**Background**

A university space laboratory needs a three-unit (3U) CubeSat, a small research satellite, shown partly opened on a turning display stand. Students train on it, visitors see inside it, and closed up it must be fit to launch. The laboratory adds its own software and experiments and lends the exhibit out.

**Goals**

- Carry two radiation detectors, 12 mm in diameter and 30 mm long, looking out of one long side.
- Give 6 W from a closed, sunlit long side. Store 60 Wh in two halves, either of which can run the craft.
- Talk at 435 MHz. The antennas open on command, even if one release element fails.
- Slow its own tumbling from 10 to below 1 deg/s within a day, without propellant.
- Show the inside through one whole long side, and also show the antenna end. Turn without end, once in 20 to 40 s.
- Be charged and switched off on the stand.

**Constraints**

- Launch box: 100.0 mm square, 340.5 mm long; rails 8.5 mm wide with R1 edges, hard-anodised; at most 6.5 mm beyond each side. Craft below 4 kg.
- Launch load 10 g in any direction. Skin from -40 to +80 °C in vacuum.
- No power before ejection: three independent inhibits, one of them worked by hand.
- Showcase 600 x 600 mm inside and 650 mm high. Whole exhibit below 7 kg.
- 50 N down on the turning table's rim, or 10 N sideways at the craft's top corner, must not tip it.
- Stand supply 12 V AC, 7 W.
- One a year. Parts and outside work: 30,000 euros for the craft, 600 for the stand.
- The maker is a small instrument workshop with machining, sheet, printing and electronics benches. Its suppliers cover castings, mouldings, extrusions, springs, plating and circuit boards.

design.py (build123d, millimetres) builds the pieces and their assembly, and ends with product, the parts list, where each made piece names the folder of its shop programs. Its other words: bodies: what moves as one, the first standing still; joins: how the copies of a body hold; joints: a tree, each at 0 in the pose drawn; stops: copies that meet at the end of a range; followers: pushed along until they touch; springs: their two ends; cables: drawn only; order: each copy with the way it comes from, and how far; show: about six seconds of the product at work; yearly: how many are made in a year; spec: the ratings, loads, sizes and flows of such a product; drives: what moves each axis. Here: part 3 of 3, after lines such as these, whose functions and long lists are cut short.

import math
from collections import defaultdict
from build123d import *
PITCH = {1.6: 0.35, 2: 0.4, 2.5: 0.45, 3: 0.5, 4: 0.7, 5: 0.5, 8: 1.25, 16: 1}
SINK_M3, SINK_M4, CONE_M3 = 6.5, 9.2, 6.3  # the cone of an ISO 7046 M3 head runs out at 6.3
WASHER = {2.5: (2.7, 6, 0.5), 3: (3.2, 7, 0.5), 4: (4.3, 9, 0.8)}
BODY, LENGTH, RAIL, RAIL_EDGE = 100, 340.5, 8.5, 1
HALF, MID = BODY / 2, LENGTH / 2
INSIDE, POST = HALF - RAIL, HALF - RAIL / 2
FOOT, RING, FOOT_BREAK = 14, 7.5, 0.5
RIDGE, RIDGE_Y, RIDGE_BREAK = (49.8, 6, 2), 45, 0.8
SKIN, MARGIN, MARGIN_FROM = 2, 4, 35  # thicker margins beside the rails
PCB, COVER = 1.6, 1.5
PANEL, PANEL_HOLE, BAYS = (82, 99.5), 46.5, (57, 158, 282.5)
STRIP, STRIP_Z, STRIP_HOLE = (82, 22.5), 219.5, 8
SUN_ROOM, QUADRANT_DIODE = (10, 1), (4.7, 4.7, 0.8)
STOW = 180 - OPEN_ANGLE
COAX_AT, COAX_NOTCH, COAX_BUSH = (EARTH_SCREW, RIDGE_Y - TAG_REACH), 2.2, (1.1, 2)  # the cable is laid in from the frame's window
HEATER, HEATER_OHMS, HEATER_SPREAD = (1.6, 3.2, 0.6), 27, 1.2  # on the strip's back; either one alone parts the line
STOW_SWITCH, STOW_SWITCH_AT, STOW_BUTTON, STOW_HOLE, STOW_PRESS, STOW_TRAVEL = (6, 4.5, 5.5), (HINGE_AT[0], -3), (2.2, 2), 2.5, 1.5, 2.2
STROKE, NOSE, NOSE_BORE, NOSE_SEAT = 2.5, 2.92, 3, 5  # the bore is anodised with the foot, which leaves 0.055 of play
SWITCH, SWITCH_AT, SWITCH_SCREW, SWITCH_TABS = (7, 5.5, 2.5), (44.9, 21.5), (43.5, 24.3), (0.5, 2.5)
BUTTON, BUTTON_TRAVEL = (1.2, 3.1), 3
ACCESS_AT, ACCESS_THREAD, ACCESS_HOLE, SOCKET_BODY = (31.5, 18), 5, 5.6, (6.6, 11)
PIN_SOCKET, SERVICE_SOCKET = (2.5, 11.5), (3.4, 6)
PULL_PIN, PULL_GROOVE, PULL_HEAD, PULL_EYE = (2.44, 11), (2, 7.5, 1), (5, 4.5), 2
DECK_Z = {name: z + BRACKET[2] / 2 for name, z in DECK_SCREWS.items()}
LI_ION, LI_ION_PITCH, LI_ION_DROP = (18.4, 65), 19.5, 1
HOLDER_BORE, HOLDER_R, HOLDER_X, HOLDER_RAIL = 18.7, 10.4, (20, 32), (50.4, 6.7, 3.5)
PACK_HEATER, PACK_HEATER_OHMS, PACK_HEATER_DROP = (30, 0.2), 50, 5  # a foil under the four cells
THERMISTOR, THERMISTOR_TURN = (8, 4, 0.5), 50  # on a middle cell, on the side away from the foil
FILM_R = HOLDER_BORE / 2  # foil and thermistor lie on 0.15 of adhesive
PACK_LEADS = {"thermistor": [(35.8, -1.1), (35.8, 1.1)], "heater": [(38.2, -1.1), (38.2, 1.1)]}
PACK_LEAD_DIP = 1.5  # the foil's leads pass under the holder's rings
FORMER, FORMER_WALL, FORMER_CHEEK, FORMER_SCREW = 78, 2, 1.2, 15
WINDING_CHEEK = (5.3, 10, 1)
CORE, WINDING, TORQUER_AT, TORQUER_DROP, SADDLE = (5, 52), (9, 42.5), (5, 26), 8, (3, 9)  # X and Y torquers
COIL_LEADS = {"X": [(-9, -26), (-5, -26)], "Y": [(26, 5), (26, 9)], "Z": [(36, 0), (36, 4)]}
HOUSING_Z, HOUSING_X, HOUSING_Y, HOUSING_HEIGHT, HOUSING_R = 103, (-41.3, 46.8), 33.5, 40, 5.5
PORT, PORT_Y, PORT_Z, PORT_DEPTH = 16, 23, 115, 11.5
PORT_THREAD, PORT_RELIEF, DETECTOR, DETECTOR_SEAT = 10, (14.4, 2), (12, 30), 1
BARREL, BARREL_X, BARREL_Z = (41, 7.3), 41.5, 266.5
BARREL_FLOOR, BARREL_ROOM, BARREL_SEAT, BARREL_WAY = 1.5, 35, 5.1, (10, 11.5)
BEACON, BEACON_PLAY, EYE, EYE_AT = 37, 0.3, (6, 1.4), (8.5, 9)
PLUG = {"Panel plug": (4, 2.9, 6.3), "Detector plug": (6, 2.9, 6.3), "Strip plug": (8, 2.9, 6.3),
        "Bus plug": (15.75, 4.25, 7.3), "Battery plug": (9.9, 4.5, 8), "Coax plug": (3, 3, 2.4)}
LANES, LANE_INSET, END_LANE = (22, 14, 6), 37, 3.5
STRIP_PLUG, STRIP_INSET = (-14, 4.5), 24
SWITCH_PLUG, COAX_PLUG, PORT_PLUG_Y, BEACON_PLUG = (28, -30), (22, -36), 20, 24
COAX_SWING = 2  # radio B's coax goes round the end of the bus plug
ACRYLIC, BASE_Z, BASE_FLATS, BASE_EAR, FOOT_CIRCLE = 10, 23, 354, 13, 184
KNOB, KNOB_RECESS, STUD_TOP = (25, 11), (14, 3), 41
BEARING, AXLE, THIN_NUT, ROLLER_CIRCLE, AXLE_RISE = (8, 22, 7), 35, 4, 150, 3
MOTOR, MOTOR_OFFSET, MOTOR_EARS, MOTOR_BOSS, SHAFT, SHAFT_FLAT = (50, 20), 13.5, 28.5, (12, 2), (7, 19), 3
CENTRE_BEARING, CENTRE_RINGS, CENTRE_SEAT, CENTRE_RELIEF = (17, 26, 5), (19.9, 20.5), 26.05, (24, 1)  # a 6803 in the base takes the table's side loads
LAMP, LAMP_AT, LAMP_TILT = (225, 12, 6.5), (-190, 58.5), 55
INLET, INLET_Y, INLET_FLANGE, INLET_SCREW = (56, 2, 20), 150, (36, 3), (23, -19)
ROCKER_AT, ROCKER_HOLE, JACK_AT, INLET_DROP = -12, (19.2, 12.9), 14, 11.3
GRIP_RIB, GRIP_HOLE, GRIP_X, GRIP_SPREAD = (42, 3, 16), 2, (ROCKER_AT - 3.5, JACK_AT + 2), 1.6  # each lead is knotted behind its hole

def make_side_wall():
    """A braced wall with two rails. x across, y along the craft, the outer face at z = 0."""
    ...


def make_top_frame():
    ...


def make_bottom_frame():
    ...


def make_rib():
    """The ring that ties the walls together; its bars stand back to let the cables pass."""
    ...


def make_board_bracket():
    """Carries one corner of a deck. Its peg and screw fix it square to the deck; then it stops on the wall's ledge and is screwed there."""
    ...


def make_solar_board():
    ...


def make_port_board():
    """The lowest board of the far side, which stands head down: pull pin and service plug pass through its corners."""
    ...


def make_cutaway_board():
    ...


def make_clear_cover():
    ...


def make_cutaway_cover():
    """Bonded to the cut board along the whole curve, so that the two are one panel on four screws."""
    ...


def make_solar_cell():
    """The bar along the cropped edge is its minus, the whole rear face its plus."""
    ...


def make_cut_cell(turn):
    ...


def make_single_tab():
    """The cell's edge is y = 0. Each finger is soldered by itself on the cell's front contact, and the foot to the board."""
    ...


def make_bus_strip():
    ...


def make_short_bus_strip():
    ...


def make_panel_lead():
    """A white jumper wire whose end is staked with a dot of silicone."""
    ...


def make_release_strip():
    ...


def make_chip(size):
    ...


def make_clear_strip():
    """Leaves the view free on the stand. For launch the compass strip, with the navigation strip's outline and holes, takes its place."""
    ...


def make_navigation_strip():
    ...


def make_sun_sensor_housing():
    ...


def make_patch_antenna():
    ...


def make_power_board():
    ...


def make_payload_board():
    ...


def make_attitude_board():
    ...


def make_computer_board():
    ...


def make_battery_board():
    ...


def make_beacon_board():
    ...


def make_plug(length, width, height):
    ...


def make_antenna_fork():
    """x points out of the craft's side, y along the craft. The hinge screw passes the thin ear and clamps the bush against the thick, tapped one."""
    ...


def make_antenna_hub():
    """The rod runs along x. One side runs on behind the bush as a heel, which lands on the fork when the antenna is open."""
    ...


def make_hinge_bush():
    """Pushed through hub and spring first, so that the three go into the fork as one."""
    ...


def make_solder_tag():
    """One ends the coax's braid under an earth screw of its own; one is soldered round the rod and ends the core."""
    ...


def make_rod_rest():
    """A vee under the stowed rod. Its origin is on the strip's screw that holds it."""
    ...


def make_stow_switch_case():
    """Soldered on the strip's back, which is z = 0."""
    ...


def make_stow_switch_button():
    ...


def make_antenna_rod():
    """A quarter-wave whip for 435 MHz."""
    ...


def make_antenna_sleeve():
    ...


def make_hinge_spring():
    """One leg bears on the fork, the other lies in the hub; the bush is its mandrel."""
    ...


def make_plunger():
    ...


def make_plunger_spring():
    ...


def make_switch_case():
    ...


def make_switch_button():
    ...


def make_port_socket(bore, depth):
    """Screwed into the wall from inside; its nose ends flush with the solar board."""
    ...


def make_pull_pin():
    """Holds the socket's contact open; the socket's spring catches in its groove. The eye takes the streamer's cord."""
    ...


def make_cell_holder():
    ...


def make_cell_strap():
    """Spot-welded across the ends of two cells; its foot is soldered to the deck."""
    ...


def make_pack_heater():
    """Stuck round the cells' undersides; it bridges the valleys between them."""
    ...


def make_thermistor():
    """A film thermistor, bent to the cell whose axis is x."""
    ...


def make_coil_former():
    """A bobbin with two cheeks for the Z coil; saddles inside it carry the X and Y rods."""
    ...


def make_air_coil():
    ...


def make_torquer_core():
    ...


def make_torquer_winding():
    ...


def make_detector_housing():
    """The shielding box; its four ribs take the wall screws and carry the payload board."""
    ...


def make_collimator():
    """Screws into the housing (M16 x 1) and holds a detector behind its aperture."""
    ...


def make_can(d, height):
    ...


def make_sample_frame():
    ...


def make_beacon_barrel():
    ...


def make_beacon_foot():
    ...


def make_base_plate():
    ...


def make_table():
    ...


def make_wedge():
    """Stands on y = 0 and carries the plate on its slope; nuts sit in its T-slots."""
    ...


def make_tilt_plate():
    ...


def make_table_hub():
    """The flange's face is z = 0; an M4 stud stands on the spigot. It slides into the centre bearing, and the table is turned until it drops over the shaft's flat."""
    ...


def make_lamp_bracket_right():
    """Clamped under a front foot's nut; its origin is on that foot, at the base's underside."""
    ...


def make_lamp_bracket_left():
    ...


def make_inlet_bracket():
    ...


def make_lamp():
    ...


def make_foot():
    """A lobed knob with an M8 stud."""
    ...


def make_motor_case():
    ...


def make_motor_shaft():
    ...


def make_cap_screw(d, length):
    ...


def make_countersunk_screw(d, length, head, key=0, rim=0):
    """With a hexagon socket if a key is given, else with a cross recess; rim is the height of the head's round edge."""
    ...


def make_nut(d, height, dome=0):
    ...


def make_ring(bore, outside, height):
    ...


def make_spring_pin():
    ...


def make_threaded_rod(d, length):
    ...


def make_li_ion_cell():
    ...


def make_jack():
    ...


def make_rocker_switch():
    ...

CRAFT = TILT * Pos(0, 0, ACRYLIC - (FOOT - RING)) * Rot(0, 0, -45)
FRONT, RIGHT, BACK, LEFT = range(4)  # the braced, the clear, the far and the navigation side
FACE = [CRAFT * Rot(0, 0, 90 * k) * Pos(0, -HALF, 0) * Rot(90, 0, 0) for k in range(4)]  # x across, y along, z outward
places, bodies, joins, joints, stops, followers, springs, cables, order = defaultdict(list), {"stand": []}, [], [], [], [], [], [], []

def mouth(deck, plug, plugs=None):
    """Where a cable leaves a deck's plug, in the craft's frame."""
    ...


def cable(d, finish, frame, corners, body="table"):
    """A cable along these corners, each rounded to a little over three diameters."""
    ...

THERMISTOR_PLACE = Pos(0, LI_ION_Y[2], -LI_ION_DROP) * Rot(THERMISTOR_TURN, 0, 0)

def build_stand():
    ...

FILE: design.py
# Supplies
#   Solar boards: two cells in series, 4.7 V, 0.5 A each, through blocking diodes to three trackers on the power board.
#   Battery: two packs of 7.4 V, 5.2 Ah, each with its protection and 2 A fuse, and a four-wire lead: plus, minus, heater, thermistor.
#     Each pack has its own charger (0.4 A), which runs only while its thermistor reads 0 to 45 C, and feeds the loads through its own ideal diode.
#     A converter (8.4 V, 1.3 A) feeds them straight from the trackers too, so the sun runs the craft and warms a pack that is flat or too cold to charge.
#     Each separation switch and the pull pin has a transistor of its own, the three in series behind all sources; any one cuts every load and stops the trackers.
#     Each conducts only after its contact has stayed closed for 0.4 s. The heating foils (1.1 W each) hang behind them, and the power board's controller switches them.
#     The service socket (12 V, 2 A on two poles each way, and CAN) charges with the pin in and runs the craft with it out, through a fuse and a soft start.
#   Bus (ten wires: power, payload, attitude, computer): 3.3 V 1 A, 5 V 1 A, 12 V 0.3 A, battery 1 A, CAN and I2C. Each rail leaves through
#     a switch that limits it to that current, and that the controller can open. Each computer has its own regulator, which the other can cycle; each strip has its own switch.
#     Each computer, each strip and the attitude board joins the I2C through a buffer that lets go of a branch that is off or stuck.
#   X, Y and Z coils: 3.3 V, under 0.07 A each, from their bridge drivers on the attitude board, by two leads each.
#   Sun sensors, compass, navigation receiver, stow switches, release heaters (7.4 V, 0.27 A for 4 s at most, one at a time): one six-wire lead a strip, to the attitude board.
#   Detectors: 12 V and signal from the payload board. Beacon: 5 V from the computer board, dark until either computer lights it. Antennas: one 50 ohm coax from each radio.
#   Stand: 12 V AC, 0.6 A from a fused plug-in safety transformer, through socket and rocker switch, to the motor (4 W) and the lamp (3 W).
def lay_harness():
    lead, bundle, low = 1.2, 2, DECK_Z["power"] + PCB + PLUG["Panel plug"][2]
    out, loop, inset = -PLUG["Panel plug"][2], -10.8, LANE_INSET - HALF
    for k, bays, s, lane in ((FRONT, 2, -1, -3.1), (BACK, 3, 1, -3.1), (LEFT, 3, 1, -2.4)):
        cable(lead, "white plastic", FACE[k], [(s * LANES[0], BAYS[0], out), (s * LANES[0], BAYS[0], inset), (s * LANES[0], low, inset)])
        for bay in range(1, bays):
            u, v = s * LANES[bay], BAYS[bay]
            cable(lead, "white plastic", FACE[k], [(s * LANES[0], v, out), (s * LANES[0], v, loop), (u, v, loop), (u, v, lane), (u, low + 7, lane), (u, low + 7, inset), (u, low, inset)])
    roof, channel = LENGTH - FOOT + RING + out, 2 - HALF
    cable(lead, "white plastic", CRAFT, [(0, LANES[0], roof), (0, LANES[0], roof - 6), (-25, END_LANE, roof - 6), (channel, END_LANE, roof - 6),
                                         (channel, END_LANE, low + 7), (-LANE_INSET, END_LANE, low + 7), mouth("power", "end")])
    for a, b in ((mouth("power", "bus"), mouth("payload", "down")), (mouth("payload", "up"), mouth("attitude", "down")), (mouth("attitude", "up"), mouth("computer", "down"))):
        cable(bundle, "grey plastic", CRAFT, [a, (a[0], a[1], a[2] + 7), (channel, a[1], a[2] + 7), (channel, b[1], b[2] + 7), (b[0], b[1], b[2] + 7), b])
    a, b = mouth("battery A", "out", "battery"), mouth("power", "battery A")
    cable(bundle, "#7a3b2a plastic", CRAFT, [a, (a[0], a[1], a[2] - 7.5), (-20, b[1], a[2] - 7.5), (channel, b[1], a[2] - 7.5), (channel, b[1], b[2] + 7), (b[0], b[1], b[2] + 7), b])
    cable(bundle, "#7a3b2a plastic", CRAFT, [mouth("battery B", "out", "battery"), mouth("power", "battery B")])
    for k in (FRONT, BACK, LEFT):
        u, v = STRIP_PLUG[0], STRIP_Z + STRIP_PLUG[1]
        cable(1.6, "grey plastic", FACE[k], [(u, v, out), (u, v, STRIP_INSET - HALF), (u, mouth("attitude", "strip 0")[2], STRIP_INSET - HALF)])
    a, z = mouth("computer", "beacon"), BARREL_Z + BARREL_WAY[1]
    cable(lead, "grey plastic", CRAFT, [(BARREL_X + BARREL_SEAT + out, 0, z), (a[0] + 9, 0, z), (a[0] + 6, 0, z + 2), (a[0], 0, z + 2), a])
    for side, turn, s in (("A", CRAFT, -1), ("B", CRAFT * Rot(0, 0, 180), 1)):
        a, z = mouth("payload", side), PORT_Z
        cable(1.6, "black plastic", CRAFT, [(HOUSING_X[1] - DETECTOR_SEAT - DETECTOR[1], s * PORT_Y, z), (a[0], a[1], z), a])
        a, x = mouth("power", "switch A"), SWITCH_AT[0] + sum(SWITCH_TABS) / 2
        cable(lead, "black plastic", turn, [(x, -POST, a[2]), (x, a[1], a[2]), a])
        (x, y), z, top = COAX_PLUG, DECK_Z["computer"] + PCB + 1.7, LENGTH - FOOT
        swing, lane = ([(x + 4, y, z), (x + 9, y - COAX_SWING, z)], y - COAX_SWING) if side == "B" else ([], y)
        cable(1.1, "#8a5a44 plastic", turn, [(x + 1.5, y, z), *swing, (-channel, lane, z), (-channel, lane, top - 10),
                                             (COAX_AT[0], -COAX_AT[1], top - 10), (COAX_AT[0], -COAX_AT[1], top + RING + RIDGE[2])])
    for port in ("pull pin", "service"):
        x, y, z = mouth("power", port)
        cable(lead, "black plastic", CRAFT, [(x, HALF - SKIN - SOCKET_BODY[1], ACCESS_AT[1]), (x, y, ACCESS_AT[1]), (x, y, z)])
    for pack in ("battery A", "battery B"):
        frame, under = CRAFT * Pos(0, 0, DECK_Z[pack]), -LI_ION_DROP - PACK_HEATER_DROP - PACK_HEATER[1] / 2
        for x, y in PACK_LEADS["heater"]:
            edge, dip = PACK_HEATER[0] / 2, under - PACK_LEAD_DIP
            cable(0.4, "red plastic", frame, [(edge, y, under), (edge + 1.5, y, under), (HOLDER_X[0] - 1, y, dip), (x, y, dip), (x, y, 0)])
        for x, y in PACK_LEADS["thermistor"]:
            start = (THERMISTOR_PLACE * Pos(THERMISTOR[0] / 2, y, FILM_R + THERMISTOR[2] / 2)).position
            cable(0.3, "white plastic", frame, [tuple(start), (HOLDER_X[0] - 4, y, start.Z + 1), (x, y, start.Z + 1), (x, y, PCB)])
    for axis, pair in COIL_LEADS.items():
        drop = FORMER_WALL if axis == "Z" else TORQUER_DROP - WINDING[0] / 2
        for x, y in pair:
            cable(0.3, "copper", CRAFT, [(x, y, DECK_Z["attitude"] - drop), (x, y, DECK_Z["attitude"])])
    z, back, rim = BASE_Z - INLET_DROP, INLET_Y + INLET[1], MOTOR_OFFSET + MOTOR[0] / 2
    live, poles, low, high = (ROCKER_AT + 3.5, back - 17.1, z), [(GRIP_X[0], back - 17.1), (GRIP_X[1], back - 13)], z - GRIP_SPREAD, z + GRIP_SPREAD
    cable(1.5, "red plastic", Pos(), [(JACK_AT - 2, back - 13, z), (JACK_AT - 2, back - 26, z), (live[0], back - 26, z), live], "stand")
    for (x, y), colour, entry in zip(poles, ("red", "black"), (-2, 2)):
        cable(1.5, colour + " plastic", Pos(), [(x, y, low), (x, 90, low), (entry, 60, low), (entry, rim, low)], "stand")
    end = -LAMP[0] / 2
    for (x, y), shift in zip(poles, (0, -1.7)):
        cable(1.5, "white plastic", Pos(), [(x, y, high), (x, 105, high), (-100, 20, 14 + shift), (-146, -95, 14 + shift), (-150, -135, 14 + shift),
                                            (end - 14, LAMP_AT[0] + 8, 30 + shift), (end - 8 + shift, LAMP_AT[0], LAMP_AT[1] - 1 - shift), (end, LAMP_AT[0], LAMP_AT[1] - 1 - shift)], "stand")


build_stand()
lay_harness()


def copies(piece, shape):
    return [place * shape for place in places[piece]]


if __name__ == "__main__":
    assembly = Compound(children=[
        *copies("Side wall", make_side_wall()),  # Side wall
        *copies("Top frame", make_top_frame()),  # Top frame
        *copies("Bottom frame", make_bottom_frame()),  # Bottom frame
        *copies("Rib", make_rib()),  # Rib
        *copies("Board bracket", make_board_bracket()),  # Board bracket
        *copies("Sun sensor housing", make_sun_sensor_housing()),  # Sun sensor housing
        *copies("Solar board", make_solar_board()),  # Solar board
        *copies("Port board", make_port_board()),  # Port board
        *copies("Cutaway board", make_cutaway_board()),  # Cutaway board
        *copies("Release strip", make_release_strip()),  # Release strip
        *copies("Clear strip", make_clear_strip()),  # Clear strip
        *copies("Navigation strip", make_navigation_strip()),  # Navigation strip
        *copies("Power board", make_power_board()),  # Power board
        *copies("Battery board", make_battery_board()),  # Battery board
        *copies("Payload board", make_payload_board()),  # Payload board
        *copies("Attitude board", make_attitude_board()),  # Attitude board
        *copies("Computer board", make_computer_board()),  # Computer board
        *copies("Beacon board", make_beacon_board()),  # Beacon board
        *copies("Clear cover", make_clear_cover()),  # Clear cover
        *copies("Cutaway cover", make_cutaway_cover()),  # Cutaway cover
        *copies("Single tab", make_single_tab()),  # Single tab
        *copies("Bus strip", make_bus_strip()),  # Bus strip
        *copies("Short bus strip", make_short_bus_strip()),  # Short bus strip
        *copies("Antenna fork", make_antenna_fork()),  # Antenna fork
        *copies("Antenna hub", make_antenna_hub()),  # Antenna hub
        *copies("Antenna rod", make_antenna_rod()),  # Antenna rod
        *copies("Antenna sleeve", make_antenna_sleeve()),  # Antenna sleeve
        *copies("Hinge spring", make_hinge_spring()),  # Hinge spring
        *copies("Hinge bush", make_hinge_bush()),  # Hinge bush
        *copies("Solder tag", make_solder_tag()),  # Solder tag
        *copies("Rod rest", make_rod_rest()),  # Rod rest
        *copies("Pull pin", make_pull_pin()),  # Pull pin
        *copies("Plunger", make_plunger()),  # Plunger
        *copies("Plunger spring", make_plunger_spring()),  # Plunger spring
        *copies("Cell holder", make_cell_holder()),  # Cell holder
        *copies("Cell strap", make_cell_strap()),  # Cell strap
        *copies("Coil former", make_coil_former()),  # Coil former
        *copies("Torquer core", make_torquer_core()),  # Torquer core
        *copies("Detector housing", make_detector_housing()),  # Detector housing
        *copies("Collimator", make_collimator()),  # Collimator
        *copies("Sample frame", make_sample_frame()),  # Sample frame
        *copies("Beacon barrel", make_beacon_barrel()),  # Beacon barrel
        *copies("Beacon foot", make_beacon_foot()),  # Beacon foot
        *copies("Base plate", make_base_plate()),  # Base plate
        *copies("Table", make_table()),  # Table
        *copies("Wedge", make_wedge()),  # Wedge
        *copies("Tilt plate", make_tilt_plate()),  # Tilt plate
        *copies("Table hub", make_table_hub()),  # Table hub
        *copies("Lamp bracket left", make_lamp_bracket_left()),  # Lamp bracket left
        *copies("Lamp bracket right", make_lamp_bracket_right()),  # Lamp bracket right
        *copies("Inlet bracket", make_inlet_bracket()),  # Inlet bracket
        *copies("Solar cell", make_solar_cell()),  # Solar cell
        *copies("Cut upper cell", make_cut_cell(0)),  # Cut upper cell
        *copies("Cut lower cell", make_cut_cell(180)),  # Cut lower cell
        *copies("Panel lead", make_panel_lead()),  # Panel lead
        *copies("Patch antenna", make_patch_antenna()),  # Patch antenna
        *copies("Release heater", make_chip(HEATER)),  # Release heater
        *copies("Stow switch case", make_stow_switch_case()),  # Stow switch case
        *copies("Stow switch button", make_stow_switch_button()),  # Stow switch button
        *copies("Quadrant diode", make_chip(QUADRANT_DIODE)),  # Quadrant diode
        *copies("Pack heater", make_pack_heater()),  # Pack heater
        *copies("Thermistor", make_thermistor()),  # Thermistor
        *copies("Pin socket", make_port_socket(*PIN_SOCKET)),  # Pin socket
        *copies("Service socket", make_port_socket(*SERVICE_SOCKET)),  # Service socket
        *copies("Winding cheek", make_ring(*WINDING_CHEEK)),  # Winding cheek
        *copies("Photodiode", make_can(*EYE)),  # Photodiode
        *copies("Detector", make_can(*DETECTOR)),  # Detector
        *copies("Li-ion cell", make_li_ion_cell()),  # Li-ion cell
        *copies("Air coil", make_air_coil()),  # Air coil
        *copies("Torquer winding", make_torquer_winding()),  # Torquer winding
        *copies("Switch case", make_switch_case()),  # Switch case
        *copies("Switch button", make_switch_button()),  # Switch button
        *copies("Panel plug", make_plug(*PLUG["Panel plug"])),  # Panel plug
        *copies("Detector plug", make_plug(*PLUG["Detector plug"])),  # Detector plug
        *copies("Strip plug", make_plug(*PLUG["Strip plug"])),  # Strip plug
        *copies("Bus plug", make_plug(*PLUG["Bus plug"])),  # Bus plug
        *copies("Battery plug", make_plug(*PLUG["Battery plug"])),  # Battery plug
        *copies("Coax plug", make_plug(*PLUG["Coax plug"])),  # Coax plug
        *copies("Motor case", make_motor_case()),  # Motor case
        *copies("Motor shaft", make_motor_shaft()),  # Motor shaft
        *copies("Lamp", make_lamp()),  # Lamp
        *copies("Foot", make_foot()),  # Foot
        *copies("Wall screw", make_countersunk_screw(3, 8, 5.5, rim=(CONE_M3 - 5.5) / 2)),  # Wall screw
        *copies("Screw M1.6x4", make_cap_screw(1.6, 4)),  # Screw M1.6x4
        *copies("Screw M1.6x5", make_cap_screw(1.6, 5)),  # Screw M1.6x5
        *copies("Screw M2x5", make_cap_screw(2, 5)),  # Screw M2x5
        *copies("Screw M2x6", make_cap_screw(2, 6)),  # Screw M2x6
        *copies("Screw M2x8", make_cap_screw(2, 8)),  # Screw M2x8
        *copies("Screw M2x12", make_cap_screw(2, 12)),  # Screw M2x12
        *copies("Screw M2.5x6", make_cap_screw(2.5, 6)),  # Screw M2.5x6
        *copies("Screw M2.5x8", make_cap_screw(2.5, 8)),  # Screw M2.5x8
        *copies("Screw M3x16", make_cap_screw(3, 16)),  # Screw M3x16
        *copies("Screw M4x16", make_cap_screw(4, 16)),  # Screw M4x16
        *copies("Screw M4x20", make_cap_screw(4, 20)),  # Screw M4x20
        *copies("Nut M2", make_nut(2, 1.6)),  # Nut M2
        *copies("Nut M3", make_nut(3, 2.4)),  # Nut M3
        *copies("Nut M4", make_nut(4, 3.2)),  # Nut M4
        *copies("Nut M8", make_nut(8, 6.8)),  # Nut M8
        *copies("Plate screw", make_countersunk_screw(4, 20, 8.96, 2.5)),  # Plate screw
        *copies("Cap nut M4", make_nut(4, 3.2, 8)),  # Cap nut M4
        *copies("Cap nut M8", make_nut(8, 6.4, 16)),  # Cap nut M8
        *copies("Thin nut M8", make_nut(8, THIN_NUT)),  # Thin nut M8
        *copies("Socket nut", make_nut(8, THIN_NUT)),  # Socket nut
        *copies("Washer M2.5", make_ring(*WASHER[2.5])),  # Washer M2.5
        *copies("Washer M3", make_ring(*WASHER[3])),  # Washer M3
        *copies("Cable bush", make_ring(*COAX_BUSH, RING)),  # Cable bush
        *copies("Fibre washer", make_ring(2.7, 7, 0.5)),  # Fibre washer
        *copies("Washer M4", make_ring(*WASHER[4])),  # Washer M4
        *copies("Axle", make_threaded_rod(8, AXLE)),  # Axle
        *copies("Spring pin", make_spring_pin()),  # Spring pin
        *copies("Bearing inner ring", make_ring(BEARING[0], 12.5, BEARING[2])),  # Bearing inner ring
        *copies("Bearing outer ring", make_ring(13.1, *BEARING[1:])),  # Bearing outer ring
        *copies("Centre inner ring", make_ring(CENTRE_BEARING[0], CENTRE_RINGS[0], CENTRE_BEARING[2])),  # Centre inner ring
        *copies("Centre outer ring", make_ring(CENTRE_RINGS[1], *CENTRE_BEARING[1:])),  # Centre outer ring
        *copies("Power socket", make_jack()),  # Power socket
        *copies("Rocker switch", make_rocker_switch()),  # Rocker switch
    ])


def made(name, material, finish, **more):
    return {name: {"folder": name.lower().replace(" ", "_").replace("-", "_"), "material": material, "finish": finish, **more}}


def thread(male, d, start, end):
    return {"male": male, "d": d, "pitch": PITCH[d], "from": list(start), "to": list(end)}


ALLOY, SNAP_SWITCH = "aluminium 6061-T6", f"detector switch, normally closed, opens at 0.5 mm, {BUTTON_TRAVEL} mm travel, 30 V 0.1 A"
PLUNGER_SWITCH = f"plunger switch, reverse mount, normally open, 1.5 N, {STOW_TRAVEL} mm travel, 30 V 0.1 A"
ANODISED = "anodised aluminium"
GEAR_MOTOR, SPACE_CELL = "TYC-50 synchronous gear motor 12 V AC 4 W 2.5 rpm", "triple-junction solar cell with cover glass, 2.35 V 0.5 A"

product = {
    "name": "BSUSat-2 3U CubeSat on its display turntable",
    "yearly": 1,
    "pieces": {
        **made("Side wall", ALLOY, ANODISED), **made("Top frame", ALLOY, ANODISED), **made("Bottom frame", ALLOY, ANODISED),
        **made("Rib", ALLOY, "aluminium"), **made("Board bracket", ALLOY, "aluminium"), **made("Sun sensor housing", ALLOY, "aluminium"),
        **made("Solar board", "FR4", "#c8701c plastic"), **made("Port board", "FR4", "#c8701c plastic"), **made("Cutaway board", "FR4", "#c8701c plastic"),
        **made("Release strip", "FR4", "#0c7a30 plastic"), **made("Clear strip", "acrylic", "clear"), **made("Navigation strip", "FR4", "#0c7a30 plastic"),
        **made("Power board", "FR4", "#0f5a40 plastic"), **made("Battery board", "FR4", "#0f5a40 plastic"), **made("Payload board", "FR4", "#0f5a40 plastic"),
        **made("Attitude board", "FR4", "#0f5a40 plastic"), **made("Computer board", "FR4", "#0f5a40 plastic"), **made("Beacon board", "FR4", "#0b3f78 plastic"),
        **made("Clear cover", "acrylic", "clear"), **made("Cutaway cover", "acrylic", "clear"),
        **made("Single tab", "copper", "silver"), **made("Bus strip", "copper", "silver"), **made("Short bus strip", "copper", "silver"),
        **made("Antenna fork", ALLOY, "aluminium"), **made("Antenna hub", "PA6", "#ece9dc plastic"),
        **made("Antenna rod", "phosphor bronze", "gold"),  # hard-drawn: the blow of opening bends it to 400 MPa
        **made("Antenna sleeve", "PA6", "white plastic"), **made("Hinge spring", "stainless spring steel 301", "stainless steel"),
        **made("Hinge bush", "stainless steel 303", "stainless steel"), **made("Solder tag", "brass C260", "brass"), **made("Rod rest", "PA12", "white plastic"),
        **made("Pull pin", "brass C360", "brass"),
        **made("Plunger", "stainless steel 303", "stainless steel"), **made("Plunger spring", "stainless steel 304", "stainless steel"),
        **made("Cell holder", "PA12", "#d8d8d2 plastic"),
        **made("Cell strap", "steel DC01", "nickel"),  # nickel-plated battery strip, spot-welded to the cells and soldered to the board
        **made("Coil former", "PA12", "#d8d8d2 plastic"), **made("Torquer core", "stainless steel 430", "stainless steel"),
        **made("Detector housing", ALLOY, "aluminium"), **made("Collimator", ALLOY, "aluminium", threads=[thread(True, PORT, (0, 0, -PORT_RELIEF[1]), (0, 0, -PORT_THREAD))]),
        **made("Sample frame", "aluminium 5052-H32", "white paint"), **made("Beacon barrel", ALLOY, "aluminium"), **made("Beacon foot", ALLOY, "aluminium"),
        **made("Base plate", "acrylic", "clear"), **made("Table", "acrylic", "#14141c plastic"), **made("Wedge", "acrylic", "clear"), **made("Tilt plate", "acrylic", "#101014 plastic"),
        **made("Table hub", ALLOY, "aluminium"), **made("Lamp bracket left", "PA12", "white plastic"), **made("Lamp bracket right", "PA12", "white plastic"),
        **made("Inlet bracket", "PA12", "white plastic"),
        "Solar cell": {"bought": SPACE_CELL + ", 79.5 x 38.5", "finish": "#2b3350 plastic", "material": "glass", "grams": 3.5},
        "Cut upper cell": {"bought": SPACE_CELL + ", scribed to shape, upper", "finish": "#2b3350 plastic", "material": "glass", "grams": 1.5},
        "Cut lower cell": {"bought": SPACE_CELL + ", scribed to shape, lower", "finish": "#2b3350 plastic", "material": "glass", "grams": 2.8},
        "Panel lead": {"bought": "PTFE jumper wire AWG 26, staked with silicone", "finish": "white plastic", "material": "copper", "grams": 0.1},
        "Patch antenna": {"bought": "ceramic GNSS patch antenna 18 x 18 x 4", "finish": "#e6d8c4 plastic", "material": "ceramic", "grams": 6},
        "Release heater": {"bought": f"pulse-proof thick-film resistor 1206, {HEATER_OHMS} ohm 1 W", "finish": "black plastic", "material": "ceramic", "grams": 0.01},
        "Stow switch case": {"bought": PLUNGER_SWITCH, "finish": "black plastic", "grams": 0.3},
        "Stow switch button": {"bought": PLUNGER_SWITCH, "finish": "black plastic", "grams": 0.03},
        "Quadrant diode": {"bought": "four-quadrant photodiode K857PE, surface mount, 4.7 x 4.7 x 0.8", "finish": "black plastic", "grams": 0.04},
        "Pack heater": {"bought": f"self-adhesive polyimide heating foil 7.4 V 1.1 W, {PACK_HEATER_OHMS} ohm", "finish": "#b8741a plastic", "grams": 1},
        "Thermistor": {"bought": "film thermistor NTC 10k, B 3435", "finish": "#b8741a plastic", "grams": 0.05},
        **{name: {"bought": sold + ", M5 x 0.5 bush", "finish": "nickel", "grams": 1.5, "threads": [thread(True, ACCESS_THREAD, (0, 0, -SKIN), (0, 0, PCB))]} for name, sold in (
            ("Pin socket", "2.5 mm panel jack with break contact, 30 V 0.5 A"), ("Service socket", "miniature round panel socket, keyed, 6 poles of 30 V 1 A"))},
        "Photodiode": {"bought": "ultraviolet photodiode, surface mount, 6 x 1.4", "finish": "stainless steel", "grams": 0.3},
        "Detector": {"bought": "scintillation detector CsI(Tl) with SiPM, 12 x 30, 12 V 5 mA", "finish": "black plastic", "grams": 14},
        # The straps are welded to the cells, so no contact is sprung; a pack is changed whole.
        "Li-ion cell": {"bought": "lithium-ion cell 18650, 3.7 V 2.6 Ah, in a steel can", "finish": "nickel", "material": "steel DC01", "grams": 46},
        "Air coil": {"bought": "enamelled copper wire 0.25 mm, 550 turns, 52 ohm", "finish": "#d9922a plastic", "material": "copper", "grams": 68},
        "Torquer winding": {"bought": "enamelled copper wire 0.15 mm, 3000 turns, 63 ohm", "finish": "copper", "material": "copper", "grams": 11},
        "Switch case": {"bought": SNAP_SWITCH, "finish": "black plastic", "grams": 0.3},
        "Switch button": {"bought": SNAP_SWITCH, "finish": "red plastic", "grams": 0.01},
        **{name: {"bought": sold, "finish": "#efe9d8 plastic", "material": "PA6", "grams": grams} for name, sold, grams in (
            ("Panel plug", "JST SH connector, 2 poles, 1 A", 0.1), ("Detector plug", "JST SH connector, 4 poles, 1 A", 0.15), ("Strip plug", "JST SH connector, 6 poles, 1 A", 0.2),
            ("Bus plug", "JST GH connector, 10 poles, 1 A", 0.6), ("Battery plug", "JST PH connector, 4 poles, 2 A", 0.5))},
        "Coax plug": {"bought": "U.FL coaxial connector 50 ohm", "finish": "brass", "grams": 0.05},
        "Motor case": {"bought": GEAR_MOTOR, "finish": "zinc steel", "grams": 95},
        "Motor shaft": {"bought": GEAR_MOTOR, "finish": "steel", "grams": 8},
        "Lamp": {"bought": "LED bar lamp 12 V AC 3 W, 225 mm", "finish": "white paint", "grams": 28},
        "Foot": {"bought": "levelling foot M8x30 with lobed knob", "finish": "black plastic", "grams": 19, "threads": [thread(True, 8, (0, 0, KNOB[1]), (0, 0, STUD_TOP))]},
        "Wall screw": {"bought": "ISO7046 M3x8 countersunk cross-head screw", "finish": "zinc steel", "material": "steel", "grams": 0.5, "threads": [thread(True, 3, (0, 0, (3 - CONE_M3) / 2), (0, 0, -8))]},
        **{f"Screw M{size}": {"bought": f"ISO4762 M{size}", "finish": "stainless steel"} for size in ("1.6x4", "1.6x5", "2x5", "2x6", "2x8", "2x12", "2.5x6", "2.5x8", "3x16", "4x16", "4x20")},
        "Cable bush": {"bought": "silicone sleeving 1.1 x 2, cut to length", "finish": "white plastic", "material": "silicone", "grams": 0.02},
        "Fibre washer": {"bought": "insulating fibre washer 2.7 x 7 x 0.5", "finish": "#d8481c plastic", "material": "phenolic laminate", "grams": 0.02},
        "Spring pin": {"bought": "coiled spring pin, light duty, ISO 8751, 3 x 10", "finish": "stainless steel", "material": "stainless steel 304", "grams": 0.25},
        "Plate screw": {"bought": "ISO10642 M4x20", "finish": "zinc steel"},
        **{f"Nut M{size}": {"bought": f"ISO4032 M{size}"} for size in (2, 3, 4, 8)},
        **{name: {"bought": sold} for name, sold in (
            ("Winding cheek", "NYLON M5"), ("Centre inner ring", "BEARING 6803"), ("Centre outer ring", "BEARING 6803"),
            ("Cap nut M4", "DIN1587 M4"), ("Cap nut M8", "DIN1587 M8"), ("Thin nut M8", "ISO4035 M8"),
            ("Socket nut", "ISO4035 M8x1"), ("Washer M2.5", "ISO7089 M2.5"), ("Washer M3", "ISO7089 M3"), ("Washer M4", "ISO7089 M4"), ("Axle", "ROD M8x35"),
            ("Bearing inner ring", "BEARING 608"), ("Bearing outer ring", "BEARING 608"), ("Power socket", "JACK 5.5x2.1"), ("Rocker switch", "SWITCH rocker"))},
    },
    "bodies": bodies, "joins": joins, "joints": joints, "stops": stops, "followers": followers, "springs": springs,
    "drives": [{"joint": "turntable", "by": ["Motor case-1", "Motor shaft-1"], "rated": 0.4, "peak": 0.6, "speed": 15, "brake": False}],
    "cables": cables,
    "order": order,
    "show": [{"move": {"antenna A": STOW, "antenna B": STOW, "plunger A": STROKE, "plunger B": STROKE}, "seconds": 1.2}, {"move": {"pull pin": 2 * PULL_PIN[1]}, "seconds": 0.3},
             {"move": {"plunger A": 0, "plunger B": 0}, "seconds": 0.3}, {"move": {"antenna A": 0}, "seconds": 0.5}, {"move": {"antenna B": 0}, "seconds": 0.5},
             {"light": True, "seconds": 0.3}, {"move": {"turntable": 360}, "seconds": 4, "steady": True}],
    "spec": {"grams": 6100, "volts": 12, "watts": 7, "hot": {f"{name}-{k + 1}": degrees for name, degrees in (("Release heater", 160), ("Pack heater", 30)) for k in range(len(places[name]))}},
}
